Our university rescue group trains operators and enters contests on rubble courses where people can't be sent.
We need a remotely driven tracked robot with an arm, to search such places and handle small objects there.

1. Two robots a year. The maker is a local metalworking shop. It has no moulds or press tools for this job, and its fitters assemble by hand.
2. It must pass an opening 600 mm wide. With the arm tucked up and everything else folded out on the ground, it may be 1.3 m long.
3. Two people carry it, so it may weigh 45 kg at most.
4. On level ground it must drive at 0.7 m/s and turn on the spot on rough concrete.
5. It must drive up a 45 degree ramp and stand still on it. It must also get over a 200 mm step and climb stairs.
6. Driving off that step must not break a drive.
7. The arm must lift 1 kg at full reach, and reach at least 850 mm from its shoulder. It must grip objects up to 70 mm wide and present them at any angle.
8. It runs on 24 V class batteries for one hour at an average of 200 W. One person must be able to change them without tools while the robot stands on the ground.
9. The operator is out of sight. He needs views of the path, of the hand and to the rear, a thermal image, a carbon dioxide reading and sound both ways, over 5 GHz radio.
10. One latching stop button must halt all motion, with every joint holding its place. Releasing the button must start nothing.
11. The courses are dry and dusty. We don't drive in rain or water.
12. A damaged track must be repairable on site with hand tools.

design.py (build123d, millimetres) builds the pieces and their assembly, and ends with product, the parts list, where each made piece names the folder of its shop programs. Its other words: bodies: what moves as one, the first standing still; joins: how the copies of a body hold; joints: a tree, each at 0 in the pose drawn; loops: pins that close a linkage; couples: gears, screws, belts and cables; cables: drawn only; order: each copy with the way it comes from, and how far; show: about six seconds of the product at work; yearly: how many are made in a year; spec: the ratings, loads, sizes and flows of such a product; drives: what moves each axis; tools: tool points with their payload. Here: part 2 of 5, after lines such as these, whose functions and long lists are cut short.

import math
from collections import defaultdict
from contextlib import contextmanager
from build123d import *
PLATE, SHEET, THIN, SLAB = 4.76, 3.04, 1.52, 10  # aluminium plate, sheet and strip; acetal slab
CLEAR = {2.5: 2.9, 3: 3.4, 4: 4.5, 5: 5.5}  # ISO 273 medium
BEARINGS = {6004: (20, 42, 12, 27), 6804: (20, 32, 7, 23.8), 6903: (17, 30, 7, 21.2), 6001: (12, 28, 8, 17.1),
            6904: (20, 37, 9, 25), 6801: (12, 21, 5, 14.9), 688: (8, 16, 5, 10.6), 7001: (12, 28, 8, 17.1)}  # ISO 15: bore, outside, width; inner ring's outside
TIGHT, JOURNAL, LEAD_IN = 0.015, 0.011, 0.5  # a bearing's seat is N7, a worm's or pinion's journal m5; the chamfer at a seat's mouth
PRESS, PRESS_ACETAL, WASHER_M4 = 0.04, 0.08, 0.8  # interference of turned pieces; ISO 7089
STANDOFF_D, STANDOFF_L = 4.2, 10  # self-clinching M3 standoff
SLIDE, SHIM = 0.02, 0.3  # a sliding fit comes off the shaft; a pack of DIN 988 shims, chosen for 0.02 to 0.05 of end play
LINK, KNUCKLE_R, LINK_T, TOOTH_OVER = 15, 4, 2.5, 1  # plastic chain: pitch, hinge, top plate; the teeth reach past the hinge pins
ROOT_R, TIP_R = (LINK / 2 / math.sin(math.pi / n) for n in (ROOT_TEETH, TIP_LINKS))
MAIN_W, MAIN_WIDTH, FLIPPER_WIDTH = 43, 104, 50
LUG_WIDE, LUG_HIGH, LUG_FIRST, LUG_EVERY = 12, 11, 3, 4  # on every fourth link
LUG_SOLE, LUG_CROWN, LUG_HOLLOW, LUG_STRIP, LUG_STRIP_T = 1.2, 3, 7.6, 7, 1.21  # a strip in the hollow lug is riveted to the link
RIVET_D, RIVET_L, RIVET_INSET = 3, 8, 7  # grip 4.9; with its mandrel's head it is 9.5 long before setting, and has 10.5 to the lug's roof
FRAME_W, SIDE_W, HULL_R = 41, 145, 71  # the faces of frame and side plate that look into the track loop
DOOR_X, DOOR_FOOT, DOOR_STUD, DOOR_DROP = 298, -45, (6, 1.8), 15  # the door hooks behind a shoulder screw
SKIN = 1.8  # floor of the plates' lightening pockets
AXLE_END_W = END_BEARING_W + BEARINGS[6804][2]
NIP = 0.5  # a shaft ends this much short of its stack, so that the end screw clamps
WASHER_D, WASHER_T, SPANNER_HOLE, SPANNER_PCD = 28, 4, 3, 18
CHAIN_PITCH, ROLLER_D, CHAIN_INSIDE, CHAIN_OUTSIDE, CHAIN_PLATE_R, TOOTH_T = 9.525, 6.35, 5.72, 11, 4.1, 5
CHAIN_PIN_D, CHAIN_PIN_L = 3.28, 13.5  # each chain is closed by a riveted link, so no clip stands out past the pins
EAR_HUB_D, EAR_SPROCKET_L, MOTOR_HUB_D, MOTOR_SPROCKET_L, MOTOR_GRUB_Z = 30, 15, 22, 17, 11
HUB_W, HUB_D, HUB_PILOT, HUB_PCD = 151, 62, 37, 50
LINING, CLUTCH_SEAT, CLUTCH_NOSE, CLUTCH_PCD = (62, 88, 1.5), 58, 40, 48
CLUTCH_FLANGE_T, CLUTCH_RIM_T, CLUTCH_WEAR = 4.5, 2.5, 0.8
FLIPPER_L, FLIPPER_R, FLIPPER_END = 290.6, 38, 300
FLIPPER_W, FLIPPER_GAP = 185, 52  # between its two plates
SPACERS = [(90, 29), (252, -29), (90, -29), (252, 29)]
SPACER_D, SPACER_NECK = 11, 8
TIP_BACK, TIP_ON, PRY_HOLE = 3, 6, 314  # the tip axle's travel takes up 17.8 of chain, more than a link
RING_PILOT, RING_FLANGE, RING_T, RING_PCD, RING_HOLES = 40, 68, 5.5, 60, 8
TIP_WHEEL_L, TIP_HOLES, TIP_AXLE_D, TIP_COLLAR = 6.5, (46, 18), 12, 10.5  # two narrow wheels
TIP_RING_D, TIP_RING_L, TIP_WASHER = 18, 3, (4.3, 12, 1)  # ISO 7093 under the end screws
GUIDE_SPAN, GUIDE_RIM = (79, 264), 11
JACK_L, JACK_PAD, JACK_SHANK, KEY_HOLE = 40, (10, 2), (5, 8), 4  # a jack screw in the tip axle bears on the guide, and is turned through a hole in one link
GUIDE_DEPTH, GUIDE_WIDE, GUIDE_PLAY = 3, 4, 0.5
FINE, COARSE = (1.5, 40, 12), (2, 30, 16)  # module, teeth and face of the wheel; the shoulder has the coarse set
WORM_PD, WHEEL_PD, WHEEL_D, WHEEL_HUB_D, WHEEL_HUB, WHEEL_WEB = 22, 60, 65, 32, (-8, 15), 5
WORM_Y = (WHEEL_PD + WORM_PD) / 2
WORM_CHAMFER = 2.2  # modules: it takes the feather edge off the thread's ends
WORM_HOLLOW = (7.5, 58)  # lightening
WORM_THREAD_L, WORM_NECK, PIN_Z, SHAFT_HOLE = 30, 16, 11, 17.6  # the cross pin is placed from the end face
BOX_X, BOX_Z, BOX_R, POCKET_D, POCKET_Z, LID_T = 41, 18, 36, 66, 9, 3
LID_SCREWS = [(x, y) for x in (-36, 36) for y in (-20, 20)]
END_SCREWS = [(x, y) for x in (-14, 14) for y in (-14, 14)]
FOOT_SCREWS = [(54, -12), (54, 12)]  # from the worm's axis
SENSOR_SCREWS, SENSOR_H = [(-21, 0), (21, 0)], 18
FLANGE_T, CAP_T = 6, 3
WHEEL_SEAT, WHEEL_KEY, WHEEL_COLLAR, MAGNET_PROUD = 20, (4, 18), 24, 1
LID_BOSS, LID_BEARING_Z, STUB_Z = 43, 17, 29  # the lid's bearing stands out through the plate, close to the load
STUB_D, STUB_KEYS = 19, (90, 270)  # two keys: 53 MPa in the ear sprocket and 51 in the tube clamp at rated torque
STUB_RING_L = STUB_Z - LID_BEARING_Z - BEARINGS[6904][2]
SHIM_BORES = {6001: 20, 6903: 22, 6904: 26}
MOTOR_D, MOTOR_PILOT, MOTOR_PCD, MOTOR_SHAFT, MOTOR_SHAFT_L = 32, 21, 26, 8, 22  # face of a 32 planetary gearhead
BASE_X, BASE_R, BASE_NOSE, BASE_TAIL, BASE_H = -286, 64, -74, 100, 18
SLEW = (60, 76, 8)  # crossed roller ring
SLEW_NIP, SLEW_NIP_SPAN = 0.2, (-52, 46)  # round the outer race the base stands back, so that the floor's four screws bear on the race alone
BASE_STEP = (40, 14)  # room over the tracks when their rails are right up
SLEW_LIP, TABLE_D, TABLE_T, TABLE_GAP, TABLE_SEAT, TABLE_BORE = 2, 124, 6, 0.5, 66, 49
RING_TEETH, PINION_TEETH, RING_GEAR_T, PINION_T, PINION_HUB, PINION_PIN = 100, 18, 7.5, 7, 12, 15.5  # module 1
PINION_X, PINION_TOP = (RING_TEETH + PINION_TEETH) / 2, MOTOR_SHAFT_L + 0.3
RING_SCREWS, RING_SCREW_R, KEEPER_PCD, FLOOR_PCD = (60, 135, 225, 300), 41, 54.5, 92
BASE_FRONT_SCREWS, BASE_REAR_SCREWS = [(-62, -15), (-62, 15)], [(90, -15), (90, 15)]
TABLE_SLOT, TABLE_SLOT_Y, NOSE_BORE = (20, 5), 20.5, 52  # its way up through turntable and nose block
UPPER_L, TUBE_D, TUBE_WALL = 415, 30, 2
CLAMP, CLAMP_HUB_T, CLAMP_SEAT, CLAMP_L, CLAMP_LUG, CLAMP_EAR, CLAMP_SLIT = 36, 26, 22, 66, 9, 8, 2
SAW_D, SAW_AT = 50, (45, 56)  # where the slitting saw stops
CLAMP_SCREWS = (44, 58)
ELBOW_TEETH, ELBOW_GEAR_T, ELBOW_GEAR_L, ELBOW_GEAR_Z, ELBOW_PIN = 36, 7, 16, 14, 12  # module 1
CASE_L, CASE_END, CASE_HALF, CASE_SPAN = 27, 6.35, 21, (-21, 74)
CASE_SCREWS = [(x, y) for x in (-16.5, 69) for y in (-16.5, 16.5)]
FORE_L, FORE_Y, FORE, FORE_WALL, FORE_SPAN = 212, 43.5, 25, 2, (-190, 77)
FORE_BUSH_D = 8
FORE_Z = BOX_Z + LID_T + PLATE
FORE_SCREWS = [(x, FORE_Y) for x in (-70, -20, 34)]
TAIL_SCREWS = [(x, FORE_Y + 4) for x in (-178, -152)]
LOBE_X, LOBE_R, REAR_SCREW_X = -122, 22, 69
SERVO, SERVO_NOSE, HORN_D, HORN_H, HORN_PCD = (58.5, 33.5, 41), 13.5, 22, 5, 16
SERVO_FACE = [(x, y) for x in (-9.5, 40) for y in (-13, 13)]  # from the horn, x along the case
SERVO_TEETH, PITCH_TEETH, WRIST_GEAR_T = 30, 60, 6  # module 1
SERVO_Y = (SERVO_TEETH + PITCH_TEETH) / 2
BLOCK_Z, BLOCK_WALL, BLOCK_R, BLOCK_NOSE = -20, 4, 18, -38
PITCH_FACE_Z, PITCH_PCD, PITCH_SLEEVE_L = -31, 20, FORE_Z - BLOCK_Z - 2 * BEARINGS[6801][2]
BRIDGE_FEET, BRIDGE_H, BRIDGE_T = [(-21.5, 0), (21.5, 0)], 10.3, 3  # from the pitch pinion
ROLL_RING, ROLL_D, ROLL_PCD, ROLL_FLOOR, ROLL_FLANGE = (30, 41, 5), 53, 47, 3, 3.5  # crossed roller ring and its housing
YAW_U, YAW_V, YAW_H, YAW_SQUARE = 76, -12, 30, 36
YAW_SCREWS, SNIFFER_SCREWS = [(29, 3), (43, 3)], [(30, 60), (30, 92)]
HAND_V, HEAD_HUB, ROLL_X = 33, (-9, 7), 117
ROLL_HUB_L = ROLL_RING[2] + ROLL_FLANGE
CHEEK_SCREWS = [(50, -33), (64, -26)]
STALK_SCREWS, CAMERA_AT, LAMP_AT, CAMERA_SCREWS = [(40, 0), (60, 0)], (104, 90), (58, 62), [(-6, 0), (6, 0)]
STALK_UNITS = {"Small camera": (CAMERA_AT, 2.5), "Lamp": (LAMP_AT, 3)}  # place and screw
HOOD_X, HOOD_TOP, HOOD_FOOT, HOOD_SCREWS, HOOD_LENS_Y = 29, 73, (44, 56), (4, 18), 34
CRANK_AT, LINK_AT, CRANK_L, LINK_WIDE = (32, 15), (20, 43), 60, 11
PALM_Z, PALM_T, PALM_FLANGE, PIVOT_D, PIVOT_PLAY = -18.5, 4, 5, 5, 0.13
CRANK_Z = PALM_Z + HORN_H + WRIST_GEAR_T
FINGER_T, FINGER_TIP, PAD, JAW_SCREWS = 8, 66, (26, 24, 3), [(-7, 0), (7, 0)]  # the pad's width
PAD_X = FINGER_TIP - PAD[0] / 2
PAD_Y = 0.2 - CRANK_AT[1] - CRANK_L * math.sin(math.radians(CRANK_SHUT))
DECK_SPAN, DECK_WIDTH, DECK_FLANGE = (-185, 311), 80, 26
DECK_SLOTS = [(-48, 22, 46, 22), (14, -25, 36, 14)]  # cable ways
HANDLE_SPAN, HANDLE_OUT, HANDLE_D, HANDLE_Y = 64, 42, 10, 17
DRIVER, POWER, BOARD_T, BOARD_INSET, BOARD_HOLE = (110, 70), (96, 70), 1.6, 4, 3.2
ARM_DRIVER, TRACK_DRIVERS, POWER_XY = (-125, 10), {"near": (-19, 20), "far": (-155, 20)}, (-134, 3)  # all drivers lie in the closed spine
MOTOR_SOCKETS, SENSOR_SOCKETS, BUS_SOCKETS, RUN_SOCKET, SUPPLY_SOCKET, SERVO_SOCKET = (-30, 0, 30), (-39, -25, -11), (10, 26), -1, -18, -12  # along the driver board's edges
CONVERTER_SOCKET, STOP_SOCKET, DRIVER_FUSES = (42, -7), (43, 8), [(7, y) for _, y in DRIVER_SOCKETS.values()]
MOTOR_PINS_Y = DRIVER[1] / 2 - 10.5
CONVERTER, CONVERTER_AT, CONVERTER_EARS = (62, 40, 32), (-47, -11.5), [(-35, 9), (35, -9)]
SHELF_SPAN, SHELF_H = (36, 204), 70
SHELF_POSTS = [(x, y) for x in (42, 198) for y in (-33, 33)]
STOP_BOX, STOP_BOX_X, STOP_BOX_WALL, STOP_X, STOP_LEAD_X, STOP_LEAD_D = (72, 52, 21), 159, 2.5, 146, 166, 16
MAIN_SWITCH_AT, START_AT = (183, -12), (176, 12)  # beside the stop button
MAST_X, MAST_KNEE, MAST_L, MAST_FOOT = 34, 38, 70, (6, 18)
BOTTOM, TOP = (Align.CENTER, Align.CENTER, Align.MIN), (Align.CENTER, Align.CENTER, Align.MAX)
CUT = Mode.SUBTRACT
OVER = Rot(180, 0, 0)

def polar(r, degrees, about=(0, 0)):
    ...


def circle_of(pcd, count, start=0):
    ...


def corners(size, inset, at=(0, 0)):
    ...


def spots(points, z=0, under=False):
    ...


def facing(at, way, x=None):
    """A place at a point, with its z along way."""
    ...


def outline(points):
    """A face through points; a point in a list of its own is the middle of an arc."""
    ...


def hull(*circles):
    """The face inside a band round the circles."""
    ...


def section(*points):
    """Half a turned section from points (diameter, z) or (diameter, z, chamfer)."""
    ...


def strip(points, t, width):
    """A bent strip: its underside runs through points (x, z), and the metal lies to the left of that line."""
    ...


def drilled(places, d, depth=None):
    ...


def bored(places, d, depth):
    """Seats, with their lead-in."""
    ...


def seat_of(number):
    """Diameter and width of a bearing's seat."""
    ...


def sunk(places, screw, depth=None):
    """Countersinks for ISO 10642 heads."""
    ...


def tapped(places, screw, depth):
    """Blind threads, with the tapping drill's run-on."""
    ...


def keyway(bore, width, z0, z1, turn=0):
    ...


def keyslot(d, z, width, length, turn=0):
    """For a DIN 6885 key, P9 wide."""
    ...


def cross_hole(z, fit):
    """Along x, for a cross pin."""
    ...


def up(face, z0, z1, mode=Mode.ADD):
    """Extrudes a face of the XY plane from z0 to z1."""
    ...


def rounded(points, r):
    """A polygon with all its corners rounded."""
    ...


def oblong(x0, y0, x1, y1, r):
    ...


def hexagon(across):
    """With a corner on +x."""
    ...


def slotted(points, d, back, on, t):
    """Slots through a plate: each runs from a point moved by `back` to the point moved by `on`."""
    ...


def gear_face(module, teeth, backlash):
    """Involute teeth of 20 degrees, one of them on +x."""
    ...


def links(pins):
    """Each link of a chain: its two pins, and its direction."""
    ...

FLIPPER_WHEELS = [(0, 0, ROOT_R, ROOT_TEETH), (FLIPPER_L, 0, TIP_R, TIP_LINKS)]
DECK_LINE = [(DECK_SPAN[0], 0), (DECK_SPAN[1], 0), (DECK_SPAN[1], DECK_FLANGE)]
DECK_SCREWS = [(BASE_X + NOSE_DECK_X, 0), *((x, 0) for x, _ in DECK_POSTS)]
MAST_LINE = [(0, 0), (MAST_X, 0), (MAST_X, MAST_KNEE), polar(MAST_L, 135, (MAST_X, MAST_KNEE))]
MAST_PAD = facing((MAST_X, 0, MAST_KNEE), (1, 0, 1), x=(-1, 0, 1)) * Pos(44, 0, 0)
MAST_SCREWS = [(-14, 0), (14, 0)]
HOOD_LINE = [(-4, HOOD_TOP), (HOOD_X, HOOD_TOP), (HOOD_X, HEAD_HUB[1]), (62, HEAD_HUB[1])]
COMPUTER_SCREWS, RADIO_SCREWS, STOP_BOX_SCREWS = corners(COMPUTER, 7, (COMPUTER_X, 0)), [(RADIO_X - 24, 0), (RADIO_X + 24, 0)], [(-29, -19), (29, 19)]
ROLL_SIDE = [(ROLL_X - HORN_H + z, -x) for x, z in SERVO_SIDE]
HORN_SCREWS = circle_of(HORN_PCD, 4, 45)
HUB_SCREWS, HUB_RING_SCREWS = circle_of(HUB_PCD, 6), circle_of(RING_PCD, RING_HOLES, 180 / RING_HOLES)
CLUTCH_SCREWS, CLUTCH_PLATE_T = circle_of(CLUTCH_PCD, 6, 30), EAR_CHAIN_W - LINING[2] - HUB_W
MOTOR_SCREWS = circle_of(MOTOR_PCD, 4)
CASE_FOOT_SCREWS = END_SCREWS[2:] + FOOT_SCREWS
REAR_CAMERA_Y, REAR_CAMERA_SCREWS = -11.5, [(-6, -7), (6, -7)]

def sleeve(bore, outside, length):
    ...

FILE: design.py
def make_clutch_plate():
    """The spring screws draw it against the sprocket, and turn it with the hub."""
    with BuildPart() as p:
        revolve(section((CLUTCH_NOSE, 0), (CLUTCH_SEAT, 0), (LINING[1], CLUTCH_PLATE_T - CLUTCH_RIM_T), (LINING[1], CLUTCH_PLATE_T), (CLUTCH_NOSE, CLUTCH_PLATE_T)), Axis.Z)
        drilled(CLUTCH_SCREWS, 4)
    return p.part


def flipper_plate(t, centre, holes, screw):
    with BuildPart() as p:
        up(hull((0, 0, FLIPPER_R), (FLIPPER_END, 0, FLIPPER_R)), 0, t)
        drilled([(0, 0)], centre)
        sunk(spots(holes, t), screw)
        drilled(SPACERS, CLEAR[4])
        drilled([(PRY_HOLE, 0)], 5)  # for the lever that squares the tip axle
        slotted([(FLIPPER_L, 0)], CLEAR[4], (-TIP_BACK, 0), (TIP_ON, 0), t)
    return p.part


def make_flipper_inner_plate():
    with BuildPart() as p:
        add(flipper_plate(PLATE, HUB_PILOT, HUB_SCREWS, 5))
        for pocket in ((40, -29, 80, 29), (100, -29, 168, 29), (174, -29, 242, 29)):
            up(oblong(*pocket, 8), SKIN, PLATE, CUT)
    return p.part


def make_flipper_outer_plate():
    return flipper_plate(SHEET, RING_PILOT, HUB_RING_SCREWS, 3)


def make_flipper_spacer():
    step = (FLIPPER_GAP - SLAB) / 2
    with BuildPart() as p:
        revolve(section((0, 0), (SPACER_D, 0), (SPACER_D, step), (SPACER_NECK, step), (SPACER_NECK, FLIPPER_GAP, 0.4), (0, FLIPPER_GAP)), Axis.Z)
        tapped([OVER, Pos(0, 0, FLIPPER_GAP)], 4, 10)
    return p.part


def make_flipper_guide():
    """Carries both runs of the track between the wheels."""
    half = [(x, ROOT_R + (TIP_R - ROOT_R) * x / FLIPPER_L - KNUCKLE_R - GUIDE_RIM) for x in (102, 240)]
    with BuildPart() as p:
        up(hull(*((x, y, r - KNUCKLE_R - 0.05) for x, y, r, _ in FLIPPER_WHEELS)), 0, SLAB)
        up(oblong(GUIDE_SPAN[0], -ROOT_R, GUIDE_SPAN[1], ROOT_R, 2), 0, SLAB, Mode.INTERSECT)
        up(oblong(106, -29, 236, 29, 10), 0, SLAB, CUT)
        up(rounded(half + [(x, -y) for x, y in half[::-1]], 10), 0, SLAB - 2, CUT)
        drilled(SPACERS, SPACER_NECK + 0.2)
        drilled([facing((GUIDE_SPAN[1], 0, SLAB / 2), (1, 0, 0))], JACK_SHANK[0], JACK_SHANK[1] + 2)
    return p.part


def make_hub_ring():
    """Holds the axle's end bearing in the outer plate."""
    seat, _ = seat_of(6804)
    floor, pilot, end = AXLE_END_W - FLIPPER_W - FLIPPER_GAP, RING_PILOT - 0.03, SHEET + 1
    with BuildPart() as p:
        revolve(section((seat, -RING_T, 0.5), (RING_FLANGE, -RING_T), (RING_FLANGE, 0), (pilot, 0), (pilot, end, 0.5), (WASHER_D + 1, end), (WASHER_D + 1, floor), (seat, floor)), Axis.Z)
        drilled(HUB_RING_SCREWS, 3)
    return p.part


def make_tip_wheel():
    """z = 0 faces the plate, whose ring keeps it on its bearing."""
    seat, floor, d = BEARINGS[688][1] - PRESS_ACETAL, TIP_WHEEL_L - BEARINGS[688][2], 2 * (TIP_R - KNUCKLE_R)
    with BuildPart() as p:
        revolve(section((13, 0), (d, 0, 0.8), (d, TIP_WHEEL_L, 0.8), (seat, TIP_WHEEL_L, 0.4), (seat, floor), (13, floor)), Axis.Z)
        drilled(circle_of(TIP_HOLES[0], 6), TIP_HOLES[1])
    return p.part


def make_tip_axle():
    """The jack screw in its middle takes the track's pull, 1 kN at peak; the end screws clamp the bearings and keep it square."""
    d, a, ends = BEARINGS[688][0], TIP_RING_L + BEARINGS[688][2], (NIP, FLIPPER_GAP - NIP)
    half = [(0, NIP), (d, NIP, 0.4), (d, a), (TIP_COLLAR, a), (TIP_AXLE_D, a + 1)]
    with BuildPart() as p:
        revolve(section(*half, *((across, FLIPPER_GAP - z, *edge) for across, z, *edge in half[::-1])), Axis.Z)
        tapped([Pos(0, 0, ends[0]) * OVER, Pos(0, 0, ends[1])], 4, 10)
        drilled([facing((0, 0, FLIPPER_GAP / 2), (1, 0, 0))], 5)
    return p.part


def make_tip_ring():
    """Its flange bridges the plate's slot."""
    bore = BEARINGS[688][0] + 0.1
    with BuildPart() as p:
        revolve(section((bore, 0), (TIP_RING_D, 0), (TIP_RING_D, 1), (TIP_COLLAR, 1), (TIP_COLLAR, TIP_RING_L), (bore, TIP_RING_L)), Axis.Z)
    return p.part


def make_jack_pad():
    """Spreads the jack screw's push on the guide's end."""
    (d, t), (shank, length) = JACK_PAD, JACK_SHANK
    with BuildPart() as p:
        revolve(section((0, -length), (shank + PRESS_ACETAL, -length, 0.4), (shank + PRESS_ACETAL, 0), (d, 0), (d, t, 0.3), (0, t)), Axis.Z)
    return p.part


def lug_rivets(length):
    return [(0, s * (length / 2 - RIVET_INSET)) for s in (-1, 1)]


def link_tops(pins):
    """The middle of each link's top: z outward, x along the run."""
    return [facing((*polar(KNUCKLE_R, along - 90, polar(math.dist(a, b) / 2, along, a)), 0), (*polar(1, along - 90), 0), x=(*polar(1, along), 0))
            for a, b, along in links(pins)]


def lug_seats(pins):
    return link_tops(pins)[LUG_FIRST::LUG_EVERY]


def lug(length):
    """A hollow rubber D section along y, its sole on z = 0."""
    half, inside, knee = LUG_WIDE / 2, LUG_HOLLOW / 2, LUG_HIGH - LUG_CROWN - LUG_HOLLOW / 2
    with BuildPart() as p:
        extrude(Plane.XZ * outline([(-half, 0), (half, 0), (half, LUG_HIGH - half), [(0, LUG_HIGH)], (-half, LUG_HIGH - half)]), length / 2, both=True)
        extrude(Plane.XZ * outline([(-inside, LUG_SOLE), (inside, LUG_SOLE), (inside, knee), [(0, LUG_HIGH - LUG_CROWN)], (-inside, knee)]), length / 2, both=True, mode=CUT)
        drilled(spots(lug_rivets(length), under=True), RIVET_D + 0.1, LUG_SOLE)
    return p.part


def lug_strip(length):
    """As long as its lug: with the ends flush, the holes line up."""
    with BuildPart() as p:
        Box(LUG_STRIP, length, LUG_STRIP_T, align=BOTTOM)
        drilled(lug_rivets(length), RIVET_D + 0.1)
    return p.part


def make_main_lug():
    return lug(MAIN_WIDTH)


def make_flipper_lug():
    return lug(FLIPPER_WIDTH)


def make_main_lug_strip():
    return lug_strip(MAIN_WIDTH)


def make_flipper_lug_strip():
    return lug_strip(FLIPPER_WIDTH)


# ================================================================ worm box
def box_face():
    x, y = LID_SCREWS[-1]
    top = WORM_Y + BOX_Z - 2
    return hull((x, -y, BOX_X - x), (BOX_X - 2, top, 2), (2 - BOX_X, top, 2), (-x, -y, BOX_X - x), (0, 0, BOX_R))


def worm_end(end):
    """The end face of the box at the motor (-1) or the cap (1): z out of the box, x toward the wheel."""
    return facing((end * BOX_X, WORM_Y, 0), (end, 0, 0), x=(0, -1, 0))


def make_worm_box():
    seat, width = seat_of(6903)
    with BuildPart() as p:
        up(box_face(), -BOX_Z, BOX_Z)
        bored([Pos(0, 0, BOX_Z)], POCKET_D, BOX_Z + POCKET_Z)
        bored([Pos(0, 0, -POCKET_Z)], seat, width + SHIM)
        drilled([(0, 0)], 24)
        bored([worm_end(1), worm_end(-1)], seat_of(6001)[0], BOX_X)
        tapped(spots(LID_SCREWS, BOX_Z), 4, 10)
        drilled(spots(SENSOR_SCREWS, -BOX_Z, under=True), 3, BOX_Z - POCKET_Z)
        up(oblong(-2 * BOX_X, -2 * BOX_R, 2 * BOX_X, -19, 2), -BOX_Z, -POCKET_Z - 2, CUT)  # lightening
        tapped([worm_end(end) * Pos(x, y) for end in (-1, 1) for x, y in END_SCREWS + FOOT_SCREWS], 4, 7.2)
    return p.part


def make_box_lid():
    """Drawn spigot up; z = 0 lies on the box."""
    seat, width = seat_of(6904)
    spigot = 1.5
    with BuildPart() as p:
        up(box_face(), -LID_T, 0)
        Cylinder(POCKET_D / 2 - 0.02, spigot, align=BOTTOM)
        Cylinder(LID_BOSS / 2, STUB_Z - NIP - BOX_Z, align=TOP)
        bored([Pos(0, 0, spigot)], seat, spigot + LID_BEARING_Z + width + SHIM - BOX_Z)
        drilled([(0, 0)], 31)
        drilled(LID_SCREWS, CLEAR[4])
    return p.part

def make_stub_ring():
    return sleeve(BEARINGS[6904][0] + 0.2, WHEEL_COLLAR, STUB_RING_L)


def square_face(half=BOX_Z):
    return oblong(-half, -half, half, half, 2)


def make_worm_cap():
    """Its screws lie flush, clear of the track sprocket's teeth."""
    with BuildPart() as p:
        up(square_face(BOX_Z + 1.5), -CAP_T, 0)
        drilled([(0, 0)], 20, 0.5)  # clears the inner ring
        sunk(spots(END_SCREWS, -CAP_T, under=True), 4)
    return p.part


def make_motor_flange():
    with BuildPart() as p:
        up(square_face(), -FLANGE_T, 0)
        drilled([(0, 0)], SHAFT_HOLE)
        drilled([Pos(0, 0, -FLANGE_T) * OVER], MOTOR_PILOT, 2.2)  # pilot of a 32 gearhead
        sunk(MOTOR_SCREWS, 3)
        drilled(END_SCREWS, CLEAR[4])
    return p.part


def worm_lead(module):
    return math.pi * module


def worm_gap(module, r):
    """Half the groove's width at a radius."""
    return worm_lead(module) / 4 + 0.05 + (r - WORM_PD / 2) * math.tan(math.radians(20))


def worm(module):
    """One right-hand start, 20 degree flanks, hardened and polished; the groove's middle is on +x at z = 0."""
    bore, _, width, _ = BEARINGS[7001]
    journal, sliding = bore + JOURNAL, bore - SLIDE  # at the motor's end, and at the cap's
    end, neck, half, lead = BOX_X - NIP, BOX_X - width, WORM_THREAD_L / 2, worm_lead(module)
    tip, root = WORM_PD / 2 + module, WORM_PD / 2 - 1.25 * module
    groove = Face(Wire.make_polygon([(r, 0, s * worm_gap(module, r)) for r, s in ((root, -1), (tip + 0.3, -1), (tip + 0.3, 1), (root, 1))]))
    turn = Solid.sweep(groove, Wire([Edge.make_helix(lead, lead, WORM_PD / 2)]), is_frenet=True)
    with BuildPart() as p:
        revolve(section((0, -end), (journal, -end, 0.4), (journal, -neck), (WORM_NECK, -neck), (WORM_NECK, -half), (2 * tip, -half, WORM_CHAMFER * module), (2 * tip, half, WORM_CHAMFER * module),
                        (WORM_NECK, half), (WORM_NECK, neck - SHIM), (sliding, neck - SHIM), (sliding, end, 0.4), (0, end)), Axis.Z)
        for k in range(-(turns := math.ceil(half / lead)), turns):
            add(Pos(0, 0, k * lead) * turn, mode=CUT)
        drilled([Pos(0, 0, -end) * OVER], MOTOR_SHAFT, 18)
        drilled([Pos(0, 0, end)], *WORM_HOLLOW)
        cross_hole(PIN_Z - BOX_X, -SLIDE)
    return p.part


def make_worm():
    return worm(FINE[0])


def make_shoulder_worm():
    return worm(COARSE[0])


def stub_key(hub):
    """Middle and length of the keys in a wheel shaft's end."""
    return STUB_Z + hub / 2, hub - 2 * NIP


def stub_slot(hub):
    """The keys' slots run out at the shaft's end."""
    z, length = stub_key(hub)
    return z + 2, length + 4


def wheel_shaft(hub):
    """The wheel is pressed on from the magnet's end, up to the collar."""
    (small, _, width, _), (large, _, outer_width, _) = BEARINGS[6903], BEARINGS[6904]
    start, step, end, seat, stub = -POCKET_Z - width, LID_BEARING_Z + outer_width + 2, STUB_Z + hub - NIP, WHEEL_SEAT + PRESS, STUB_D - SLIDE
    with BuildPart() as p:
        revolve(section((0, start), (small, start, 0.4), (small, -POCKET_Z), (seat, -POCKET_Z, LEAD_IN), (seat, WHEEL_HUB[1]), (WHEEL_COLLAR, WHEEL_HUB[1]),
                        (WHEEL_COLLAR, LID_BEARING_Z), (large, LID_BEARING_Z), (large, step - 1), (stub, step), (stub, end, 0.4), (0, end)), Axis.Z)
        tapped([Pos(0, 0, end)], 5, 10)
        drilled([Pos(0, 0, start) * OVER], 6.1, 3 - MAGNET_PROUD)  # the angle sensor's magnet, magnetised across
        keyslot(WHEEL_SEAT, WHEEL_KEY[0], 6, WHEEL_KEY[1], STUB_KEYS[0])
        z, length = stub_slot(hub)
        for turn in STUB_KEYS:
            keyslot(STUB_D, z, 6, length, turn)
    return p.part


def make_ear_shaft():
    return wheel_shaft(EAR_SPROCKET_L)


def make_arm_shaft():
    return wheel_shaft(CLAMP_HUB_T)


# ================================================================ arm base
def base_face():
    return hull((BASE_TAIL - 6, -20, 6), (BASE_TAIL - 6, 20, 6), (0, 0, BASE_R), (BASE_NOSE + 8, 18, 8), (BASE_NOSE + 8, -18, 8), (0, 0, BASE_R))


def over_tracks(height, start=BASE_NOSE):
    """Cuts away what would stand out past the frames, just over the lugs."""
    for s in (-1, 1):
        up(oblong(start, s * FRAME_W, BASE_TAIL, s * 2 * BASE_R, 4), 0, height, CUT)


def make_arm_base():
    floor = SLEW[2] + SLEW_LIP
    with BuildPart() as p:
        up(base_face(), 0, BASE_H)
        over_tracks(SLEW[2])
        over_tracks(BASE_STEP[1], BASE_STEP[0])
        up(oblong(SLEW_NIP_SPAN[0], -BASE_R, SLEW_NIP_SPAN[1], BASE_R, 1), 0, SLEW_NIP, CUT)
        drilled([Pos(0, 0, BASE_H)], RING_TEETH + 5, BASE_H - floor)
        drilled([Pos(PINION_X, 0, BASE_H)], MOTOR_PCD + 8, BASE_H - floor)
        drilled([(0, 0)], SLEW[1] - 5)
        bored([Pos(0, 0, SLEW_NIP) * OVER], SLEW[1] - TIGHT, SLEW[2] - SLEW_NIP)
        bored([Pos(PINION_X, 0) * OVER], seat_of(6801)[0], floor)
        drilled(circle_of(FLOOR_PCD, 4, 45), 4)
        drilled(BASE_REAR_SCREWS, CLEAR[5])
        tapped(spots(BASE_FRONT_SCREWS, under=True), 5, 13)
    return p.part


def make_base_floor():
    """Clamps the roller ring's outer race in the base; it gives enough to follow a ring that is 0.12 narrow."""
    with BuildPart() as p:
        up(base_face(), 0, PLATE)
        up(oblong(0, -FRAME_W, BASE_TAIL, FRAME_W, 4), 0, PLATE)
        over_tracks(PLATE)
        drilled([(0, 0)], SLEW[1] - 6)
        drilled([(PINION_X, 0)], 14)
        drilled([Pos(PINION_X, 0) * OVER], MOTOR_PILOT, 2.2)  # pilot of a 32 gearhead
        sunk(spots([polar(MOTOR_PCD / 2, 45 + 90 * k, (PINION_X, 0)) for k in range(4)], PLATE), 3)
        sunk(spots(circle_of(FLOOR_PCD, 4, 45), under=True), 4)
        drilled(BASE_FRONT_SCREWS + BASE_REAR_SCREWS, CLEAR[5])
    return p.part


def make_pinion_cover():
    with BuildPart() as p:
        up(oblong(54, -23, BASE_TAIL - 2, 23, 3), 0, THIN)
        drilled([(0, 0)], TABLE_D + 2)
        drilled(BASE_REAR_SCREWS, CLEAR[5])
    return p.part


def table_slot(less=0):
    """The arm's leads come up from the hub on the far side of the worm box."""
    length, width = TABLE_SLOT
    return hull(*((s * (length - width) / 2, -TABLE_SLOT_Y, width / 2 - less) for s in (-1, 1)))


def make_turntable():
    """z = 0 is its top, and x points forward."""
    race = -TABLE_T - TABLE_GAP - BASE_H + SLEW[2]
    end, seat = race - SLEW[2] + 0.2, TABLE_SEAT - 0.03
    with BuildPart() as p:
        revolve(section((SHAFT_HOLE, 0), (SHAFT_HOLE, 2.2 - TABLE_T), (MOTOR_PILOT, 2.2 - TABLE_T), (MOTOR_PILOT, -TABLE_T), (TABLE_BORE, -TABLE_T), (TABLE_BORE, end),
                        (SLEW[0], end, 0.5), (SLEW[0], race), (seat, race), (seat, -TABLE_T), (TABLE_D, -TABLE_T), (TABLE_D, 0, 1)), Axis.Z)
        sunk(MOTOR_SCREWS, 3, TABLE_T)
        drilled(END_SCREWS, CLEAR[4], TABLE_T)
        sunk(spots(FOOT_SCREWS, -TABLE_T, under=True), 4)
        sunk([polar(RING_SCREW_R, a) for a in RING_SCREWS], 4)
        tapped(spots(circle_of(KEEPER_PCD, 4), end, under=True), 3, 8)
        up(table_slot(), -TABLE_T, 0, CUT)
    return p.part


def make_race_keeper():
    with BuildPart() as p:
        Cylinder(33.5, SHEET, align=BOTTOM)
        drilled([(0, 0)], 42)
        sunk(spots(circle_of(KEEPER_PCD, 4), SHEET), 3)
    return p.part


def make_ring_gear():
    with BuildPart() as p:
        up(gear_face(1, RING_TEETH, 0.06), 0, RING_GEAR_T)
        drilled([(0, 0)], TABLE_SEAT)
        drilled([polar(RING_SCREW_R, a) for a in RING_SCREWS], 4)
    return p.part


def hub_gear(teeth, face, hub, pin_z):
    """A module 1 gear, pinned on an 8 shaft; hub is its turned section."""
    with BuildPart() as p:
        up(gear_face(1, teeth, 0.06), 0, face)
        revolve(section((0, face), *hub, (0, hub[-1][1])), Axis.Z)
        drilled([(0, 0)], MOTOR_SHAFT)
        cross_hole(pin_z, -SLIDE)
    return p.part


def make_base_pinion():
    """Its hub runs in a bearing of its own, next to the teeth."""
    d, collar = BEARINGS[6801][0] + JOURNAL, PINION_T + 1
    return hub_gear(PINION_TEETH, PINION_T, [(14.5, PINION_T), (14.5, collar), (d, collar), (d, PINION_T + PINION_HUB, 0.4)], PINION_PIN)


# ================================================================ upper arm, elbow, forearm
def make_tube_clamp():
    """Keyed on a wheel shaft along z; the tube runs along x."""
    r, top = CLAMP / 2, CLAMP + CLAMP_LUG
    mouth = facing((CLAMP_L, 0, r), (1, 0, 0), x=(0, 1, 0))
    barrel = hull((0, 0, r), (CLAMP_EAR - 2, top - r - 2, 2), (2 - CLAMP_EAR, top - r - 2, 2))
    with BuildPart() as p:
        up(outline([(0, -r), (r, -r), (r, r), (0, r), [(-r, 0)]]), 0, CLAMP_HUB_T)
        extrude(mouth * barrel, CLAMP_L - r, dir=(-1, 0, 0))
        bored([mouth], TUBE_D, CLAMP_L - CLAMP_SEAT)
        extrude(Plane.XZ * hull((*SAW_AT, SAW_D / 2), (2 * CLAMP_L, SAW_AT[1], SAW_D / 2)), CLAMP_SLIT / 2, both=True, mode=CUT)
        bored([OVER], STUB_D, CLAMP_HUB_T)
        for turn in STUB_KEYS:
            keyway(STUB_D, 6, 0, CLAMP_HUB_T, turn)
        ears = [facing((x, CLAMP_EAR, CLAMP + CLAMP_LUG / 2), (0, 1, 0)) for x in CLAMP_SCREWS]
        drilled(ears, 4)
        drilled(ears, CLEAR[4], CLAMP_EAR)
        drilled([ear * OVER for ear in ears], 8, 10)
    return p.part


def make_upper_tube():
    return sleeve(TUBE_D - 2 * TUBE_WALL, TUBE_D, UPPER_L - 2 * CLAMP_SEAT)


def make_elbow_plate():
    x, y = LID_SCREWS[-1]
    top = FORE_Y + FORE / 2 - 6
    with BuildPart() as p:
        up(hull((x, -y, 7), (x + 1, top, 6), (-76, top, 6), (-76, top - 13, 6), (-x, -y, 7), (0, 0, BOX_R + 1)), 0, PLATE)
        drilled([(0, 0)], LID_BOSS + 0.4)
        sunk(spots(LID_SCREWS, PLATE), 4)
        drilled(FORE_SCREWS, 4)
    return p.part


def case_face():
    return oblong(CASE_SPAN[0], -CASE_HALF, CASE_SPAN[1], CASE_HALF, 4)


def make_case_floor():
    with BuildPart() as p:
        up(case_face(), 0, CASE_END)
        drilled([(0, 0)], SHAFT_HOLE)
        sunk(spots(CASE_FOOT_SCREWS, CASE_END), 4)
        drilled(CASE_SCREWS, 3)
    return p.part


def make_gear_case():
    r = ELBOW_TEETH / 2 + 1.5
    with BuildPart() as p:
        up(case_face(), 0, CASE_L)
        up(hull((0, 0, r), (CASE_SPAN[1] - r - 4, 0, r)), 0, CASE_L, CUT)
        drilled(CASE_SCREWS, CLEAR[3])
    return p.part


def make_case_lid():
    with BuildPart() as p:
        up(case_face(), 0, CASE_END)
        drilled([(ELBOW_TEETH, 0)], MOTOR_PILOT)
        drilled([(ELBOW_TEETH + x, y) for x, y in MOTOR_SCREWS] + CASE_SCREWS, CLEAR[3])
    return p.part


def make_elbow_gear():
    return hub_gear(ELBOW_TEETH, ELBOW_GEAR_T, [(20, ELBOW_GEAR_T), (18, ELBOW_GEAR_T + 1), (18, ELBOW_GEAR_L)], ELBOW_PIN)


def pinned_shaft(z0, z1, *pins):
    """An 8 shaft with cross holes."""
    with BuildPart() as p:
        revolve(section((0, z0), (MOTOR_SHAFT - SLIDE, z0, 0.4), (MOTOR_SHAFT - SLIDE, z1, 0.4), (0, z1)), Axis.Z)
        for z in pins:
            cross_hole(z, SLIDE)
    return p.part


def make_gear_stub():
    return pinned_shaft(FLANGE_T - MOTOR_SHAFT_L, ELBOW_GEAR_Z + ELBOW_GEAR_L, -PIN_Z, ELBOW_GEAR_Z + ELBOW_PIN)


def make_forearm_tube():
    with BuildPart() as p:
        with BuildSketch(Plane.YZ.offset(FORE_SPAN[0])):
            Rectangle(FORE, FORE)
            Rectangle(FORE - 2 * FORE_WALL, FORE - 2 * FORE_WALL, mode=CUT)
        extrude(amount=FORE_SPAN[1] - FORE_SPAN[0])
        drilled(screws := [(x, y - FORE_Y) for x, y in FORE_SCREWS + TAIL_SCREWS], CLEAR[4])
        drilled(spots(screws, FORE / 2), FORE_BUSH_D + 0.2, FORE_WALL)
        drilled([Pos(REAR_SCREW_X, 0, FORE / 2)], CLEAR[4], FORE_WALL)
    return p.part


def make_tube_bush():
    """Takes a screw's pull through the forearm to its far wall."""
    return sleeve(CLEAR[4], FORE_BUSH_D, FORE - FORE_WALL)


def make_cable_plate():
    """Spreads the wrist block's screws on the tube."""
    with BuildPart() as p:
        up(oblong(FORE_SPAN[0], FORE_Y - 12, LOBE_X, FORE_Y + 18, 4), 0, SHEET)
        with Locations((LOBE_X, FORE_Y - 2)):
            Cylinder(LOBE_R, SHEET, align=BOTTOM)
        drilled([polar(LOBE_R - 7, 30 + 60 * k, (LOBE_X, FORE_Y - 2)) for k in range(6)], 5)
        drilled(TAIL_SCREWS, CLEAR[4])
    return p.part


def make_end_plug():
    """Closes the forearm and carries the rear camera; z points into the tube."""
    plug = FORE / 2 - FORE_WALL - 0.2
    with BuildPart() as p:
        up(oblong(-FORE / 2, -24, FORE / 2, FORE / 2 + 3, 3), -6, 0)
        up(oblong(-plug, -plug, plug, plug, 2), 0, 15)
        drilled([(x, REAR_CAMERA_Y + y) for x, y in REAR_CAMERA_SCREWS], CLEAR[2.5])
        tapped([facing((plug, 0, FORE_SPAN[1] - REAR_SCREW_X), (1, 0, 0))], 4, 10)
    return p.part


# ================================================================ wrist
def make_pitch_sleeve():
    """Lies between the inner rings, so that the end screw's pull passes no ball."""
    return sleeve(BEARINGS[6801][0] + 0.2, 14.8, PITCH_SLEEVE_L)


def make_wrist_block():
    tail = [(x + FORE_L, y - FORE_Y) for x, y in TAIL_SCREWS]
    r, reach, top, end = BLOCK_R, SERVO[0] - SERVO_NOSE + 1, SERVO_Y + SERVO[1] / 2 + 2, tail[1][0] + 9
    low, high = (tail[0][1] + s * 8.5 for s in (-1, 1))
    with BuildPart() as p:
        up(rounded([(BLOCK_NOSE, -r), (13, -r), (23, low), (end, low), (end, high), (reach, high), (reach, top), (-24, top), (BLOCK_NOSE, 2)], 6), BLOCK_Z, FORE_Z)
        up(rounded([(-60, r), (13, r), (23, high), (80, high), (80, 80), (-60, 80)], 6), BLOCK_Z + BLOCK_WALL, FORE_Z, CUT)  # the servo's room
        up(oblong(26, -30, 80, r + 1, 6), BLOCK_Z, 12, CUT)
        bored([Pos(0, 0, FORE_Z), Pos(0, 0, BLOCK_Z) * OVER], seat_of(6801)[0], BEARINGS[6801][2] + 0.05)
        drilled([(0, 0)], 18)
        drilled([Pos(x, SERVO_Y + y, BLOCK_Z) * OVER for x, y in BRIDGE_FEET], 3, BLOCK_WALL)
        drilled([(-24, -4)], 16)  # lightening
        drilled([(0, SERVO_Y)], HORN_D + 1)
        sunk(spots([(x, SERVO_Y + y) for x, y in SERVO_FACE], BLOCK_Z, under=True), 2.5, BLOCK_WALL)
        drilled(tail, 4)
    return p.part


def make_pitch_gear():
    """Gear and shaft in one; z = 0 is the wrist block's far face."""
    d, end, face = BEARINGS[6801][0], BLOCK_Z - FORE_Z + NIP, BLOCK_Z - PITCH_FACE_Z
    with BuildPart() as p:
        up(gear_face(1, PITCH_TEETH, 0.06), 1, 1 + WRIST_GEAR_T)
        revolve(section((0, end), (d, end, 0.4), (d, 0), (14.5, 0), (14.5, 1), (32, 1), (32, face), (9.97, face), (9.97, face + 3, 0.4), (0, face + 3)), Axis.Z)
        tapped([Pos(0, 0, end) * OVER], 5, 10)
        drilled(spots(circle_of(PITCH_PCD, 4, 45), face), 4, face - 1)
    return p.part


def horn_gear(bore, holes):
    with BuildPart() as p:
        up(gear_face(1, SERVO_TEETH, 0.06), 0, WRIST_GEAR_T)
        drilled([(0, 0)], bore)
        drilled(HORN_SCREWS, holes)
    return p.part


def make_servo_gear():
    with BuildPart() as p:
        add(horn_gear(8, CLEAR[2.5]))
        sunk(spots(HORN_SCREWS, WRIST_GEAR_T), 2.5)
    return p.part


def make_finger_gear():
    return horn_gear(PIVOT_D, 2.5)


def make_pinion_bridge():
    """Its pin runs in the pitch pinion's bore and takes the tooth force off the servo; z = 0 lies on the wrist block."""
    with BuildPart() as p:
        up(hull(*((x, y, 4.5) for x, y in BRIDGE_FEET)), BRIDGE_H - BRIDGE_T, BRIDGE_H)
        with Locations(*BRIDGE_FEET):
            Cylinder(4.5, BRIDGE_H, align=BOTTOM)
        up(Face(Wire.make_circle(4 - SLIDE)), 3, BRIDGE_H)
        sunk(spots(BRIDGE_FEET, BRIDGE_H), 3)
    return p.part


def make_pitch_plate():
    x, top = SNIFFER_SCREWS[1]
    with BuildPart() as p:
        up(hull((0, 0, 17), (46, YAW_V + 4, 4), (46, YAW_V + YAW_H - 4, 4)), 0, PLATE)
        up(hull((x, 0, 9), (x, top, 6)), 0, PLATE)
        drilled([(0, 0)], 10)
        drilled(circle_of(PITCH_PCD, 4, 45), CLEAR[4])
        sunk(spots(YAW_SCREWS, under=True), 4)
        sunk(spots(SNIFFER_SCREWS, under=True), 3)
    return p.part


def make_yaw_block():
    """z is the yaw axis, from the motor up; +y lies on the pitch plate."""
    h, back = YAW_SQUARE / 2, YAW_SCREWS[0][0] - YAW_U - 7
    face = rounded([(-h, -h), (h, -h), (h, h), (back, h), (back, h - 12), (-h, h - 12)], 4)
    with BuildPart() as p:
        up(face, 0, YAW_H)
        bored([OVER, Pos(0, 0, YAW_H)], seat_of(6001)[0], YAW_H / 2)
        tapped(spots(END_SCREWS, YAW_H) + spots(END_SCREWS, under=True), 4, 8.5)
        drilled([facing((u - YAW_U, h, v - YAW_V), (0, 1, 0)) for u, v in YAW_SCREWS], 4, 12)
    return p.part


def make_yaw_cap():
    with BuildPart() as p:
        up(square_face(), 0, SHEET)
        drilled([(0, 0)], SHAFT_HOLE)
        drilled(END_SCREWS, CLEAR[4])
    return p.part


def make_yaw_shaft():
    d, _, width, _ = BEARINGS[6001]
    top, sliding = HAND_V + HEAD_HUB[1] - YAW_V, d - SLIDE  # the upper bearing and the head slide on
    with BuildPart() as p:
        revolve(section((0, NIP), (d, NIP, 0.4), (d, width), (WORM_NECK, width), (WORM_NECK, YAW_H - width), (sliding, YAW_H - width), (sliding, top, 0.4), (0, top)), Axis.Z)
        drilled([Pos(0, 0, NIP) * OVER], MOTOR_SHAFT, 18)
        cross_hole(PIN_Z, -SLIDE)
        drilled([Pos(0, 0, HAND_V - 1 - YAW_V) * Rot(90, 0, 0)], 4.02)  # ISO 2338 pin
    return p.part


def make_wrist_head():
    """On the yaw shaft; x runs along the hand's axis."""
    low, high = HEAD_HUB
    half = SERVO[1] / 2
    with BuildPart() as p:
        up(rounded([(-13, low), (28, low), (28, -24), (44, -43), (70, -43), (70, high), (-13, high)], 5), -half, half)
        drilled([(47, -15)], 19)  # lightening
        drilled([Rot(90, 0, 0)], BEARINGS[6001][0])
        drilled([(0, -1)], 3.98)  # ISO 2338 pin
        tapped(spots(CHEEK_SCREWS, half) + spots(CHEEK_SCREWS, -half, under=True), 4, 9)
        tapped(spots(STALK_SCREWS, -half, under=True), 3, 7)
        tapped([facing((x, high, 0), (0, 1, 0)) for x in HOOD_FOOT], 3, 6)
    return p.part


def make_wrist_cheek():
    with BuildPart() as p:
        up(hull((*CHEEK_SCREWS[0], 12), (ROLL_SIDE[1][0] - 6.5, ROLL_SIDE[1][1] - 2, 14)), 0, SHEET)
        drilled(CHEEK_SCREWS, CLEAR[4])
        drilled(ROLL_SIDE, CLEAR[3])
    return p.part


def make_roll_housing():
    """On the roll servo's face; its roller ring carries the hand's weight and load."""
    (x, y), top = SERVO_FACE[-1], HORN_H + ROLL_RING[2] - 0.1
    with BuildPart() as p:
        up(hull((0, 0, ROLL_D / 2), (x, -y, 4), (x, y, 4)), 0, ROLL_FLOOR)
        Cylinder(ROLL_D / 2, top, align=BOTTOM)
        bored([Pos(0, 0, top)], ROLL_RING[1], top - HORN_H)
        drilled([Pos(0, 0, top)], ROLL_RING[1] - 2.6, top - ROLL_FLOOR)
        drilled([(0, 0)], HORN_D + 1)
        drilled(SERVO_FACE, CLEAR[2.5])
        drilled(circle_of(ROLL_PCD, 4, 45), 2.5)
    return p.part


def make_roll_keeper():
    with BuildPart() as p:
        Cylinder(ROLL_D / 2, THIN, align=BOTTOM)
        drilled([(0, 0)], ROLL_RING[1] - 4)
        drilled(circle_of(ROLL_PCD, 4, 45), CLEAR[2.5])
    return p.part


def make_roll_hub():
    """Between horn and palm, pressed into the roller ring."""
    d, _, width = ROLL_RING
    with BuildPart() as p:
        revolve(section((0, 2), (8, 2), (8, 0), (d + JOURNAL, 0, LEAD_IN), (d + JOURNAL, width), (d + 4, width), (d + 4, ROLL_HUB_L), (7.96, ROLL_HUB_L), (7.96, ROLL_HUB_L + 1.5, 0.3),
                        (0, ROLL_HUB_L + 1.5)), Axis.Z)
        drilled(HORN_SCREWS, CLEAR[2.5])
    return p.part


def make_camera_stalk():
    (cx, cy), (lx, ly) = CAMERA_AT, LAMP_AT
    with BuildPart() as p:
        up(rounded([(34, -6), (66, -6), (72, 52), (cx, cy - 6), (cx + 12, cy - 6), (cx + 12, cy + 6), (cx - 11, cy + 6), (lx + 10, ly + 6), (lx - 12, ly + 6),
                    (lx - 12, ly - 6), (54, ly - 10), (45, 6), (34, 6)], 3), 0, SHEET)
        drilled(STALK_SCREWS, CLEAR[3])
        for at, d in STALK_UNITS.values():
            drilled([(at[0] + x, at[1] + y) for x, y in CAMERA_SCREWS], CLEAR[d])
    return p.part


def make_camera_hood():
    with BuildPart() as p:
        add(strip(HOOD_LINE, SHEET, 32))
        drilled([(x, 0) for x in HOOD_FOOT + HOOD_SCREWS], CLEAR[3])
        drilled([facing((HOOD_X + SHEET, 0, HOOD_LENS_Y), (1, 0, 0))], 16, SHEET)
    return p.part


# ================================================================ gripper
def make_palm():
    """x runs along the hand from the roll servo's horn; the fingers open along y."""
    top, (lx, ly), (cx, cy) = PALM_Z + PALM_T, LINK_AT, CRANK_AT
    with BuildPart() as p:
        up(hull((2, -16, 2), (lx, -ly, 8), (cx + 14, -27, 5), (cx + 14, 27, 5), (lx, ly, 8), (2, 16, 2)), PALM_Z, top)
        up(oblong(0, -13, PALM_FLANGE, 13, 1), PALM_Z, 12)
        with Locations((lx, -ly, top), (lx, ly, top)):
            Cylinder(LINK_WIDE / 2, CRANK_Z - PIVOT_PLAY - top, align=BOTTOM)
        with Locations((cx, -cy, top)):
            Cylinder(5, HORN_H - PALM_T - PIVOT_PLAY, align=BOTTOM)
        drilled([(lx, -ly), (lx, ly), (cx, -cy)], 4)
        drilled([CRANK_AT], HORN_D + 1)
        sunk(spots([(cx + y, cy - x) for x, y in SERVO_FACE], top), 2.5)
        horn = facing((0, 0, 0), (-1, 0, 0), x=(0, 1, 0))
        drilled([horn], 8, PALM_FLANGE)
        drilled([horn * Pos(x, y) for x, y in HORN_SCREWS], CLEAR[2.5], PALM_FLANGE)
    return p.part


def make_finger_crank():
    with BuildPart() as p:
        up(hull((0, 0, LINK_WIDE / 2), (CRANK_L, 0, LINK_WIDE / 2)), 0, SHEET)
        Cylinder(12, SHEET, align=BOTTOM)
        drilled([(0, 0)], PIVOT_D + 0.5)
        drilled(HORN_SCREWS, CLEAR[2.5])
        drilled([(CRANK_L, 0)], PIVOT_D)
    return p.part


def make_finger_link():
    with BuildPart() as p:
        up(hull((0, 0, LINK_WIDE / 2), (CRANK_L, 0, LINK_WIDE / 2)), 0, SHEET)
        drilled([(0, 0), (CRANK_L, 0)], PIVOT_D)
    return p.part


def make_finger():
    """Drawn from the crank's pin."""
    kx, ky = LINK_AT[0] - CRANK_AT[0], LINK_AT[1] - CRANK_AT[1]
    face, heel = PAD_Y + PAD[2] + SHEET, FINGER_TIP - PAD[0]
    with BuildPart() as p:
        up(rounded([(kx - 9, ky + 3), (-5, -7), (heel - 8, face), (FINGER_TIP, face), (FINGER_TIP, face + 8), (heel, face + 12), (kx + 1, ky + 9)], 3), 0, FINGER_T)
        up(rounded([(8, -3), (36, -3), (2, 22)], 2.6), 0, FINGER_T, CUT)
        drilled([(0, 0), (kx, ky)], 4)
        tapped([facing((PAD_X + x, face, FINGER_T / 2), (0, -1, 0)) for x, _ in JAW_SCREWS], 3, 5.8)
    return p.part


def make_finger_jaw():
    """Backs the pad, which is wide enough to keep a round load from swivelling."""
    with BuildPart() as p:
        case((*PAD[:2], SHEET), 2)
        sunk(spots(JAW_SCREWS, SHEET), 3)
    return p.part


def make_finger_pad():
    with BuildPart() as p:
        case(PAD, 2)
    return p.part


# ================================================================ deck
def make_deck():
    with BuildPart() as p:
        add(strip(DECK_LINE, SHEET, DECK_WIDTH))
        drilled(DECK_SCREWS, CLEAR[5])
        drilled(corners(POWER, BOARD_INSET, POWER_XY), STANDOFF_D)
        drilled([(CONVERTER_AT[0] + x, CONVERTER_AT[1] + y) for x, y in CONVERTER_EARS], 3)
        sunk(spots([(x, 0) for x in MAST_FOOT], under=True), 3, SHEET)
        sunk(spots(SHELF_POSTS, under=True), 3, SHEET)
        for x, y, length, width in DECK_SLOTS:
            up(oblong(x - length / 2, y - width / 2, x + length / 2, y + width / 2, 5), 0, SHEET, CUT)
        drilled([facing((DECK_SPAN[1], s * HANDLE_SPAN / 2, HANDLE_Y), (1, 0, 0)) for s in (-1, 1)], CLEAR[5], SHEET)
    return p.part


def make_camera_mast():
    with BuildPart() as p:
        add(strip(MAST_LINE, SHEET, 26))
        drilled(spots([(x, 0) for x in MAST_FOOT], SHEET), 3, SHEET)
        drilled([MAST_PAD * Pos(x, y) for x, y in MAST_SCREWS], CLEAR[3], SHEET)
    return p.part


def make_shelf():
    with BuildPart() as p:
        up(oblong(SHELF_SPAN[0], -DECK_WIDTH / 2, SHELF_SPAN[1], DECK_WIDTH / 2, 5), 0, SHEET)
        drilled(SHELF_POSTS + COMPUTER_SCREWS, CLEAR[3])
        sunk(spots(RADIO_SCREWS + [(STOP_BOX_X + x, y) for x, y in STOP_BOX_SCREWS], under=True), 3)
        drilled([(STOP_LEAD_X, 0)], STOP_LEAD_D)  # the stop button's lead
    return p.part


def make_shelf_post():
    with BuildPart() as p:
        Cylinder(4, SHELF_H, align=BOTTOM)
        tapped([OVER, Pos(0, 0, SHELF_H)], 3, 8)
    return p.part


def make_stop_box():
    length, width, height = STOP_BOX
    with BuildPart() as p:
        with BuildSketch():
            RectangleRounded(length, width, 5)
        extrude(amount=height)
        fillet(p.edges().group_by(Axis.Z)[-1], 2)
        with BuildSketch():
            RectangleRounded(length - 2 * STOP_BOX_WALL, width - 2 * STOP_BOX_WALL, 2.5)
            with Locations(*STOP_BOX_SCREWS):
                Circle(5.5, mode=CUT)
        extrude(amount=height - STOP_BOX_WALL, mode=CUT)
        drilled(spots(STOP_BOX_SCREWS, under=True), 4, 8)  # M3 heat-set inserts
        drilled([(STOP_X - STOP_BOX_X, 0)], 16.2)  # IEC 60947-5-1 panel hole, 16
        for (x, y), bush in ((MAIN_SWITCH_AT, 6), (START_AT, 12)):
            drilled([(x - STOP_BOX_X, y)], bush + 0.2)
    return p.part

def board(size, pegs, peg_d):
    """pegs: where sockets and holders are located."""
    with BuildPart() as p:
        Box(*size, BOARD_T, align=BOTTOM)
        drilled(corners(size, BOARD_INSET), BOARD_HOLE)
        drilled(pegs, peg_d)
    return p.part


def make_driver_board():
    return board(DRIVER, [(x + s * 5.35, MOTOR_PINS_Y + 5.82) for x in MOTOR_SOCKETS for s in (-1, 1)], 3)  # Micro-Fit 3.0, twelve pins


def make_power_board():
    return board(POWER, DRIVER_FUSES, 2.4)  # holders for ATO blade fuses


def make_screw(standard, d, length):
    """Origin under the head, or at the top of a countersunk head or set screw."""
    tip = [(d, -length, 0.12 * d), (0, -length)]
    cap, low = {2.5: 4.5, 3: 5.5, 4: 7, 5: 8.5}[d], 0.55 * d
    head, top, key = {"ISO4762": ([(0, d), (cap, d, 0.1 * d), (cap, 0), (d, 0)], d, 0.8),
                      "ISO7380": ([(0, low), (0.9 * d, low), (1.55 * d, 0.32 * d), (1.9 * d, 0.08 * d), (1.9 * d, 0), (d, 0)], low, 0.62),
                      "ISO10642": ([(0, 0), (2.24 * d, 0), (d, -0.62 * d)], 0, 0.62),
                      "ISO4026": ([(0, 0), (d, 0)], 0, 0.5)}[standard]
    with BuildPart() as p:
        revolve(section(*head, *tip), Axis.Z)
        with BuildSketch(Plane.XY.offset(top)):
            RegularPolygon(round(2 * key * d) / 4, 6, major_radius=False)
        extrude(amount=-0.4 * d, mode=CUT)
    return p.part


def make_pivot_screw(shoulder):
    """ISO 7379 form: a 5 shoulder on an M4 thread, which begins at z = 0."""
    d = PIVOT_D - 0.04
    with BuildPart() as p:
        revolve(section((0, shoulder + 3), (8, shoulder + 3, 0.4), (8, shoulder), (d, shoulder), (d, 0), (4, 0), (4, -4.5, 0.4), (0, -4.5)), Axis.Z)
        with BuildSketch(Plane.XY.offset(shoulder + 3)):
            RegularPolygon(1.25, 6, major_radius=False)
        extrude(amount=-2, mode=CUT)
    return p.part


def make_ring(size, inner):
    bore, outside, width, middle = size
    seated, free = (bore, middle) if inner else (outside, middle + 0.6)
    with BuildPart() as p:
        revolve(section((seated, 0, 0.3), (free, 0), (free, width), (seated, width, 0.3)), Axis.Z)
    return p.part


def make_pin(d, length):
    with BuildPart() as p:
        Cylinder(d / 2, length, align=BOTTOM)
    return p.part


def make_key(width, length, square_end=False):
    """DIN 6885 form A, or form AB with one square end."""
    with BuildPart() as p:
        up(hull((width / 2 - length / 2, 0, width / 2), (length / 2 - width / 2, 0, width / 2)), 0, width)
        if square_end:
            Box(length / 2, width, width, align=(Align.MIN, Align.CENTER, Align.MIN))
    return p.part


def make_lug_rivet():
    """As set, with the mandrel's head; z = 0 is the link's top."""
    grip, end = LUG_SOLE + LUG_STRIP_T, RIVET_L - LINK_T
    with BuildPart() as p:
        revolve(section((0, -LINK_T), (2 * RIVET_D, -LINK_T), (RIVET_D, 0.3 * RIVET_D - LINK_T), (RIVET_D, grip), (1.4 * RIVET_D, grip), (1.4 * RIVET_D, end, 0.9),
                        (0, end)), Axis.Z)
    return p.part


def make_shim(number):
    return sleeve(SHIM_BORES[number], BEARINGS[number][1] - 0.2, SHIM)


def make_thumb_screw():
    with BuildPart() as p:
        revolve(section((0, 4), (20, 4, 0.5), (20, 0, 0.5), (5, 0), (5, -10, 0.6), (0, -10)), Axis.Z)
    return p.part


def make_door_stud():
    """A shoulder screw, whose M5 thread begins at z = 0."""
    d, shoulder = DOOR_STUD
    with BuildPart() as p:
        revolve(section((0, shoulder + 3), (10, shoulder + 3, 0.4), (10, shoulder, 0.4), (d, shoulder), (d, 0), (5, 0), (5, -8, 0.6), (0, -8)), Axis.Z)
        up(hexagon(3), shoulder + 1, shoulder + 3, CUT)
    return p.part


def make_track(pins, width, guides, key_hole=None):
    """Flat-top plastic chain: its knuckles lie in the sprockets' seats, and its guide tabs keep it from running off sideways."""
    outside, inside, under = [], [], KNUCKLE_R - LINK_T
    tab_roots, tab_tips = [], []
    lean = math.degrees(math.asin(under / KNUCKLE_R))
    run = links(pins)
    for (a, b, way), (_, _, before) in zip(run, [run[-1], *run[:-1]]):
        middle = before + ((way - before + 180) % 360 - 180) / 2
        outside += [polar(KNUCKLE_R - 1, middle - 90, a), polar(KNUCKLE_R, way - 90, polar(0.6, way, a)), polar(KNUCKLE_R, way - 90, polar(-0.6, way, b))]
        inside += [polar(KNUCKLE_R, before + 180 + lean, a), [polar(KNUCKLE_R, middle + 90, a)], polar(KNUCKLE_R, way - lean, a)]
        tab_roots.append(polar(KNUCKLE_R / 2, middle - 90, a))
        tab_tips.append(polar(KNUCKLE_R + GUIDE_DEPTH, middle + 90, a))
    with BuildPart() as p:
        up(Face(outline(outside).outer_wire(), [outline(inside).outer_wire()]), -width / 2, width / 2)
        for span in guides:
            up(Face(outline(tab_roots).outer_wire(), [outline(tab_tips).outer_wire()]), *sorted(span))
        with Locations(*(seat * place for seat in lug_seats(pins) for place in spots(lug_rivets(width), -LINK_T, under=True))):
            Cylinder(RIVET_D / 2 + 0.05, LINK_T + 1, align=TOP, mode=CUT)
            Cone(RIVET_D / 2, RIVET_D, 0.3 * RIVET_D, align=TOP, mode=CUT)
        if key_hole:
            plain = [seat for k, seat in enumerate(link_tops(pins)) if k % LUG_EVERY != LUG_FIRST]
            drilled([max(plain, key=lambda seat: seat.position.X)], key_hole, LINK_T + 1)
    return p.part


def make_roller_chain(pins):
    edges = [[], []]
    for a, _, way in links(pins):
        for edge, side in zip(edges, (-90, 90)):
            edge += [polar(CHAIN_PLATE_R, way + side, polar(0.8, way, a)), polar(CHAIN_PLATE_R - 1, way + side, polar(CHAIN_PITCH / 2, way, a))]
    plates = Face(outline(edges[0]).outer_wire(), [outline(edges[1]).outer_wire()])
    with BuildPart() as p:
        for s in (-1, 1):
            up(plates, s * CHAIN_INSIDE / 2, s * CHAIN_OUTSIDE / 2)
        with Locations(*pins):
            Cylinder(ROLLER_D / 2, CHAIN_INSIDE)
            Cylinder(CHAIN_PIN_D / 2, CHAIN_PIN_L)
    return p.part


def wheel_section(module, teeth, z, tip):
    """A worm wheel's teeth at a distance from its middle: they rise and thicken round the worm, and follow its lead."""
    pitch, angle, points = WHEEL_PD / 2, math.radians(20), []
    root = WORM_Y - math.sqrt((WORM_PD / 2 + 1.25 * module) ** 2 - z ** 2)
    involute = lambda r: math.tan(a := math.acos(min(pitch * math.cos(angle) / r, 1))) - a
    half = lambda r: (math.pi / 2 - 0.08) * module / WHEEL_PD + involute(pitch) - involute(r) + (math.hypot(WORM_Y - r, z) - WORM_Y + r) * math.tan(angle) / r
    for k in range(teeth):
        at = lambda r, side: polar(r, 360 * k / teeth + math.degrees(math.atan2(z, WORM_Y - r) / teeth + side * half(r)))
        points += [at(root, -1), [at((root + tip) / 2, -1)], at(tip, -1), at(tip, 1), [at((root + tip) / 2, 1)], at(root, 1)]
    return Pos(0, 0, z) * outline(points)


def make_worm_wheel(module, teeth, face):
    """Throated, so that the worm bears along a line."""
    rim = WHEEL_PD - 7 * module
    with BuildPart() as p:
        loft([wheel_section(module, teeth, z, tip) for z, tip in ((-face / 2, WHEEL_D / 2), (0, WHEEL_PD / 2 + module), (face / 2, WHEEL_D / 2))])
        drilled([Pos(0, 0, face), Pos(0, 0, -face) * OVER], rim, face - WHEEL_WEB / 2)
        up(Face(Wire.make_circle(WHEEL_HUB_D / 2)), *WHEEL_HUB)
        bored([Pos(0, 0, WHEEL_HUB[1])], WHEEL_SEAT, WHEEL_HUB[1] - WHEEL_HUB[0])
        keyway(WHEEL_SEAT, 6, *WHEEL_HUB, STUB_KEYS[0])
    return p.part


def make_gearmotor(steps, pilot, screws, screw):
    """The case: steps (diameter, to z) behind the face at z = 0."""
    points, z = [(0, 0)], 0
    for d, end in steps:
        points += [(d, z), (d, end, min(0.12 * d, 8) if d > 50 else 0.5)]
        z = end
    with BuildPart() as p:
        revolve(section(*points, (0, z)), Axis.Z)
        Cylinder(pilot / 2 - 0.02, 2, align=BOTTOM)
        drilled(screws, screw, 8)
    return p.part
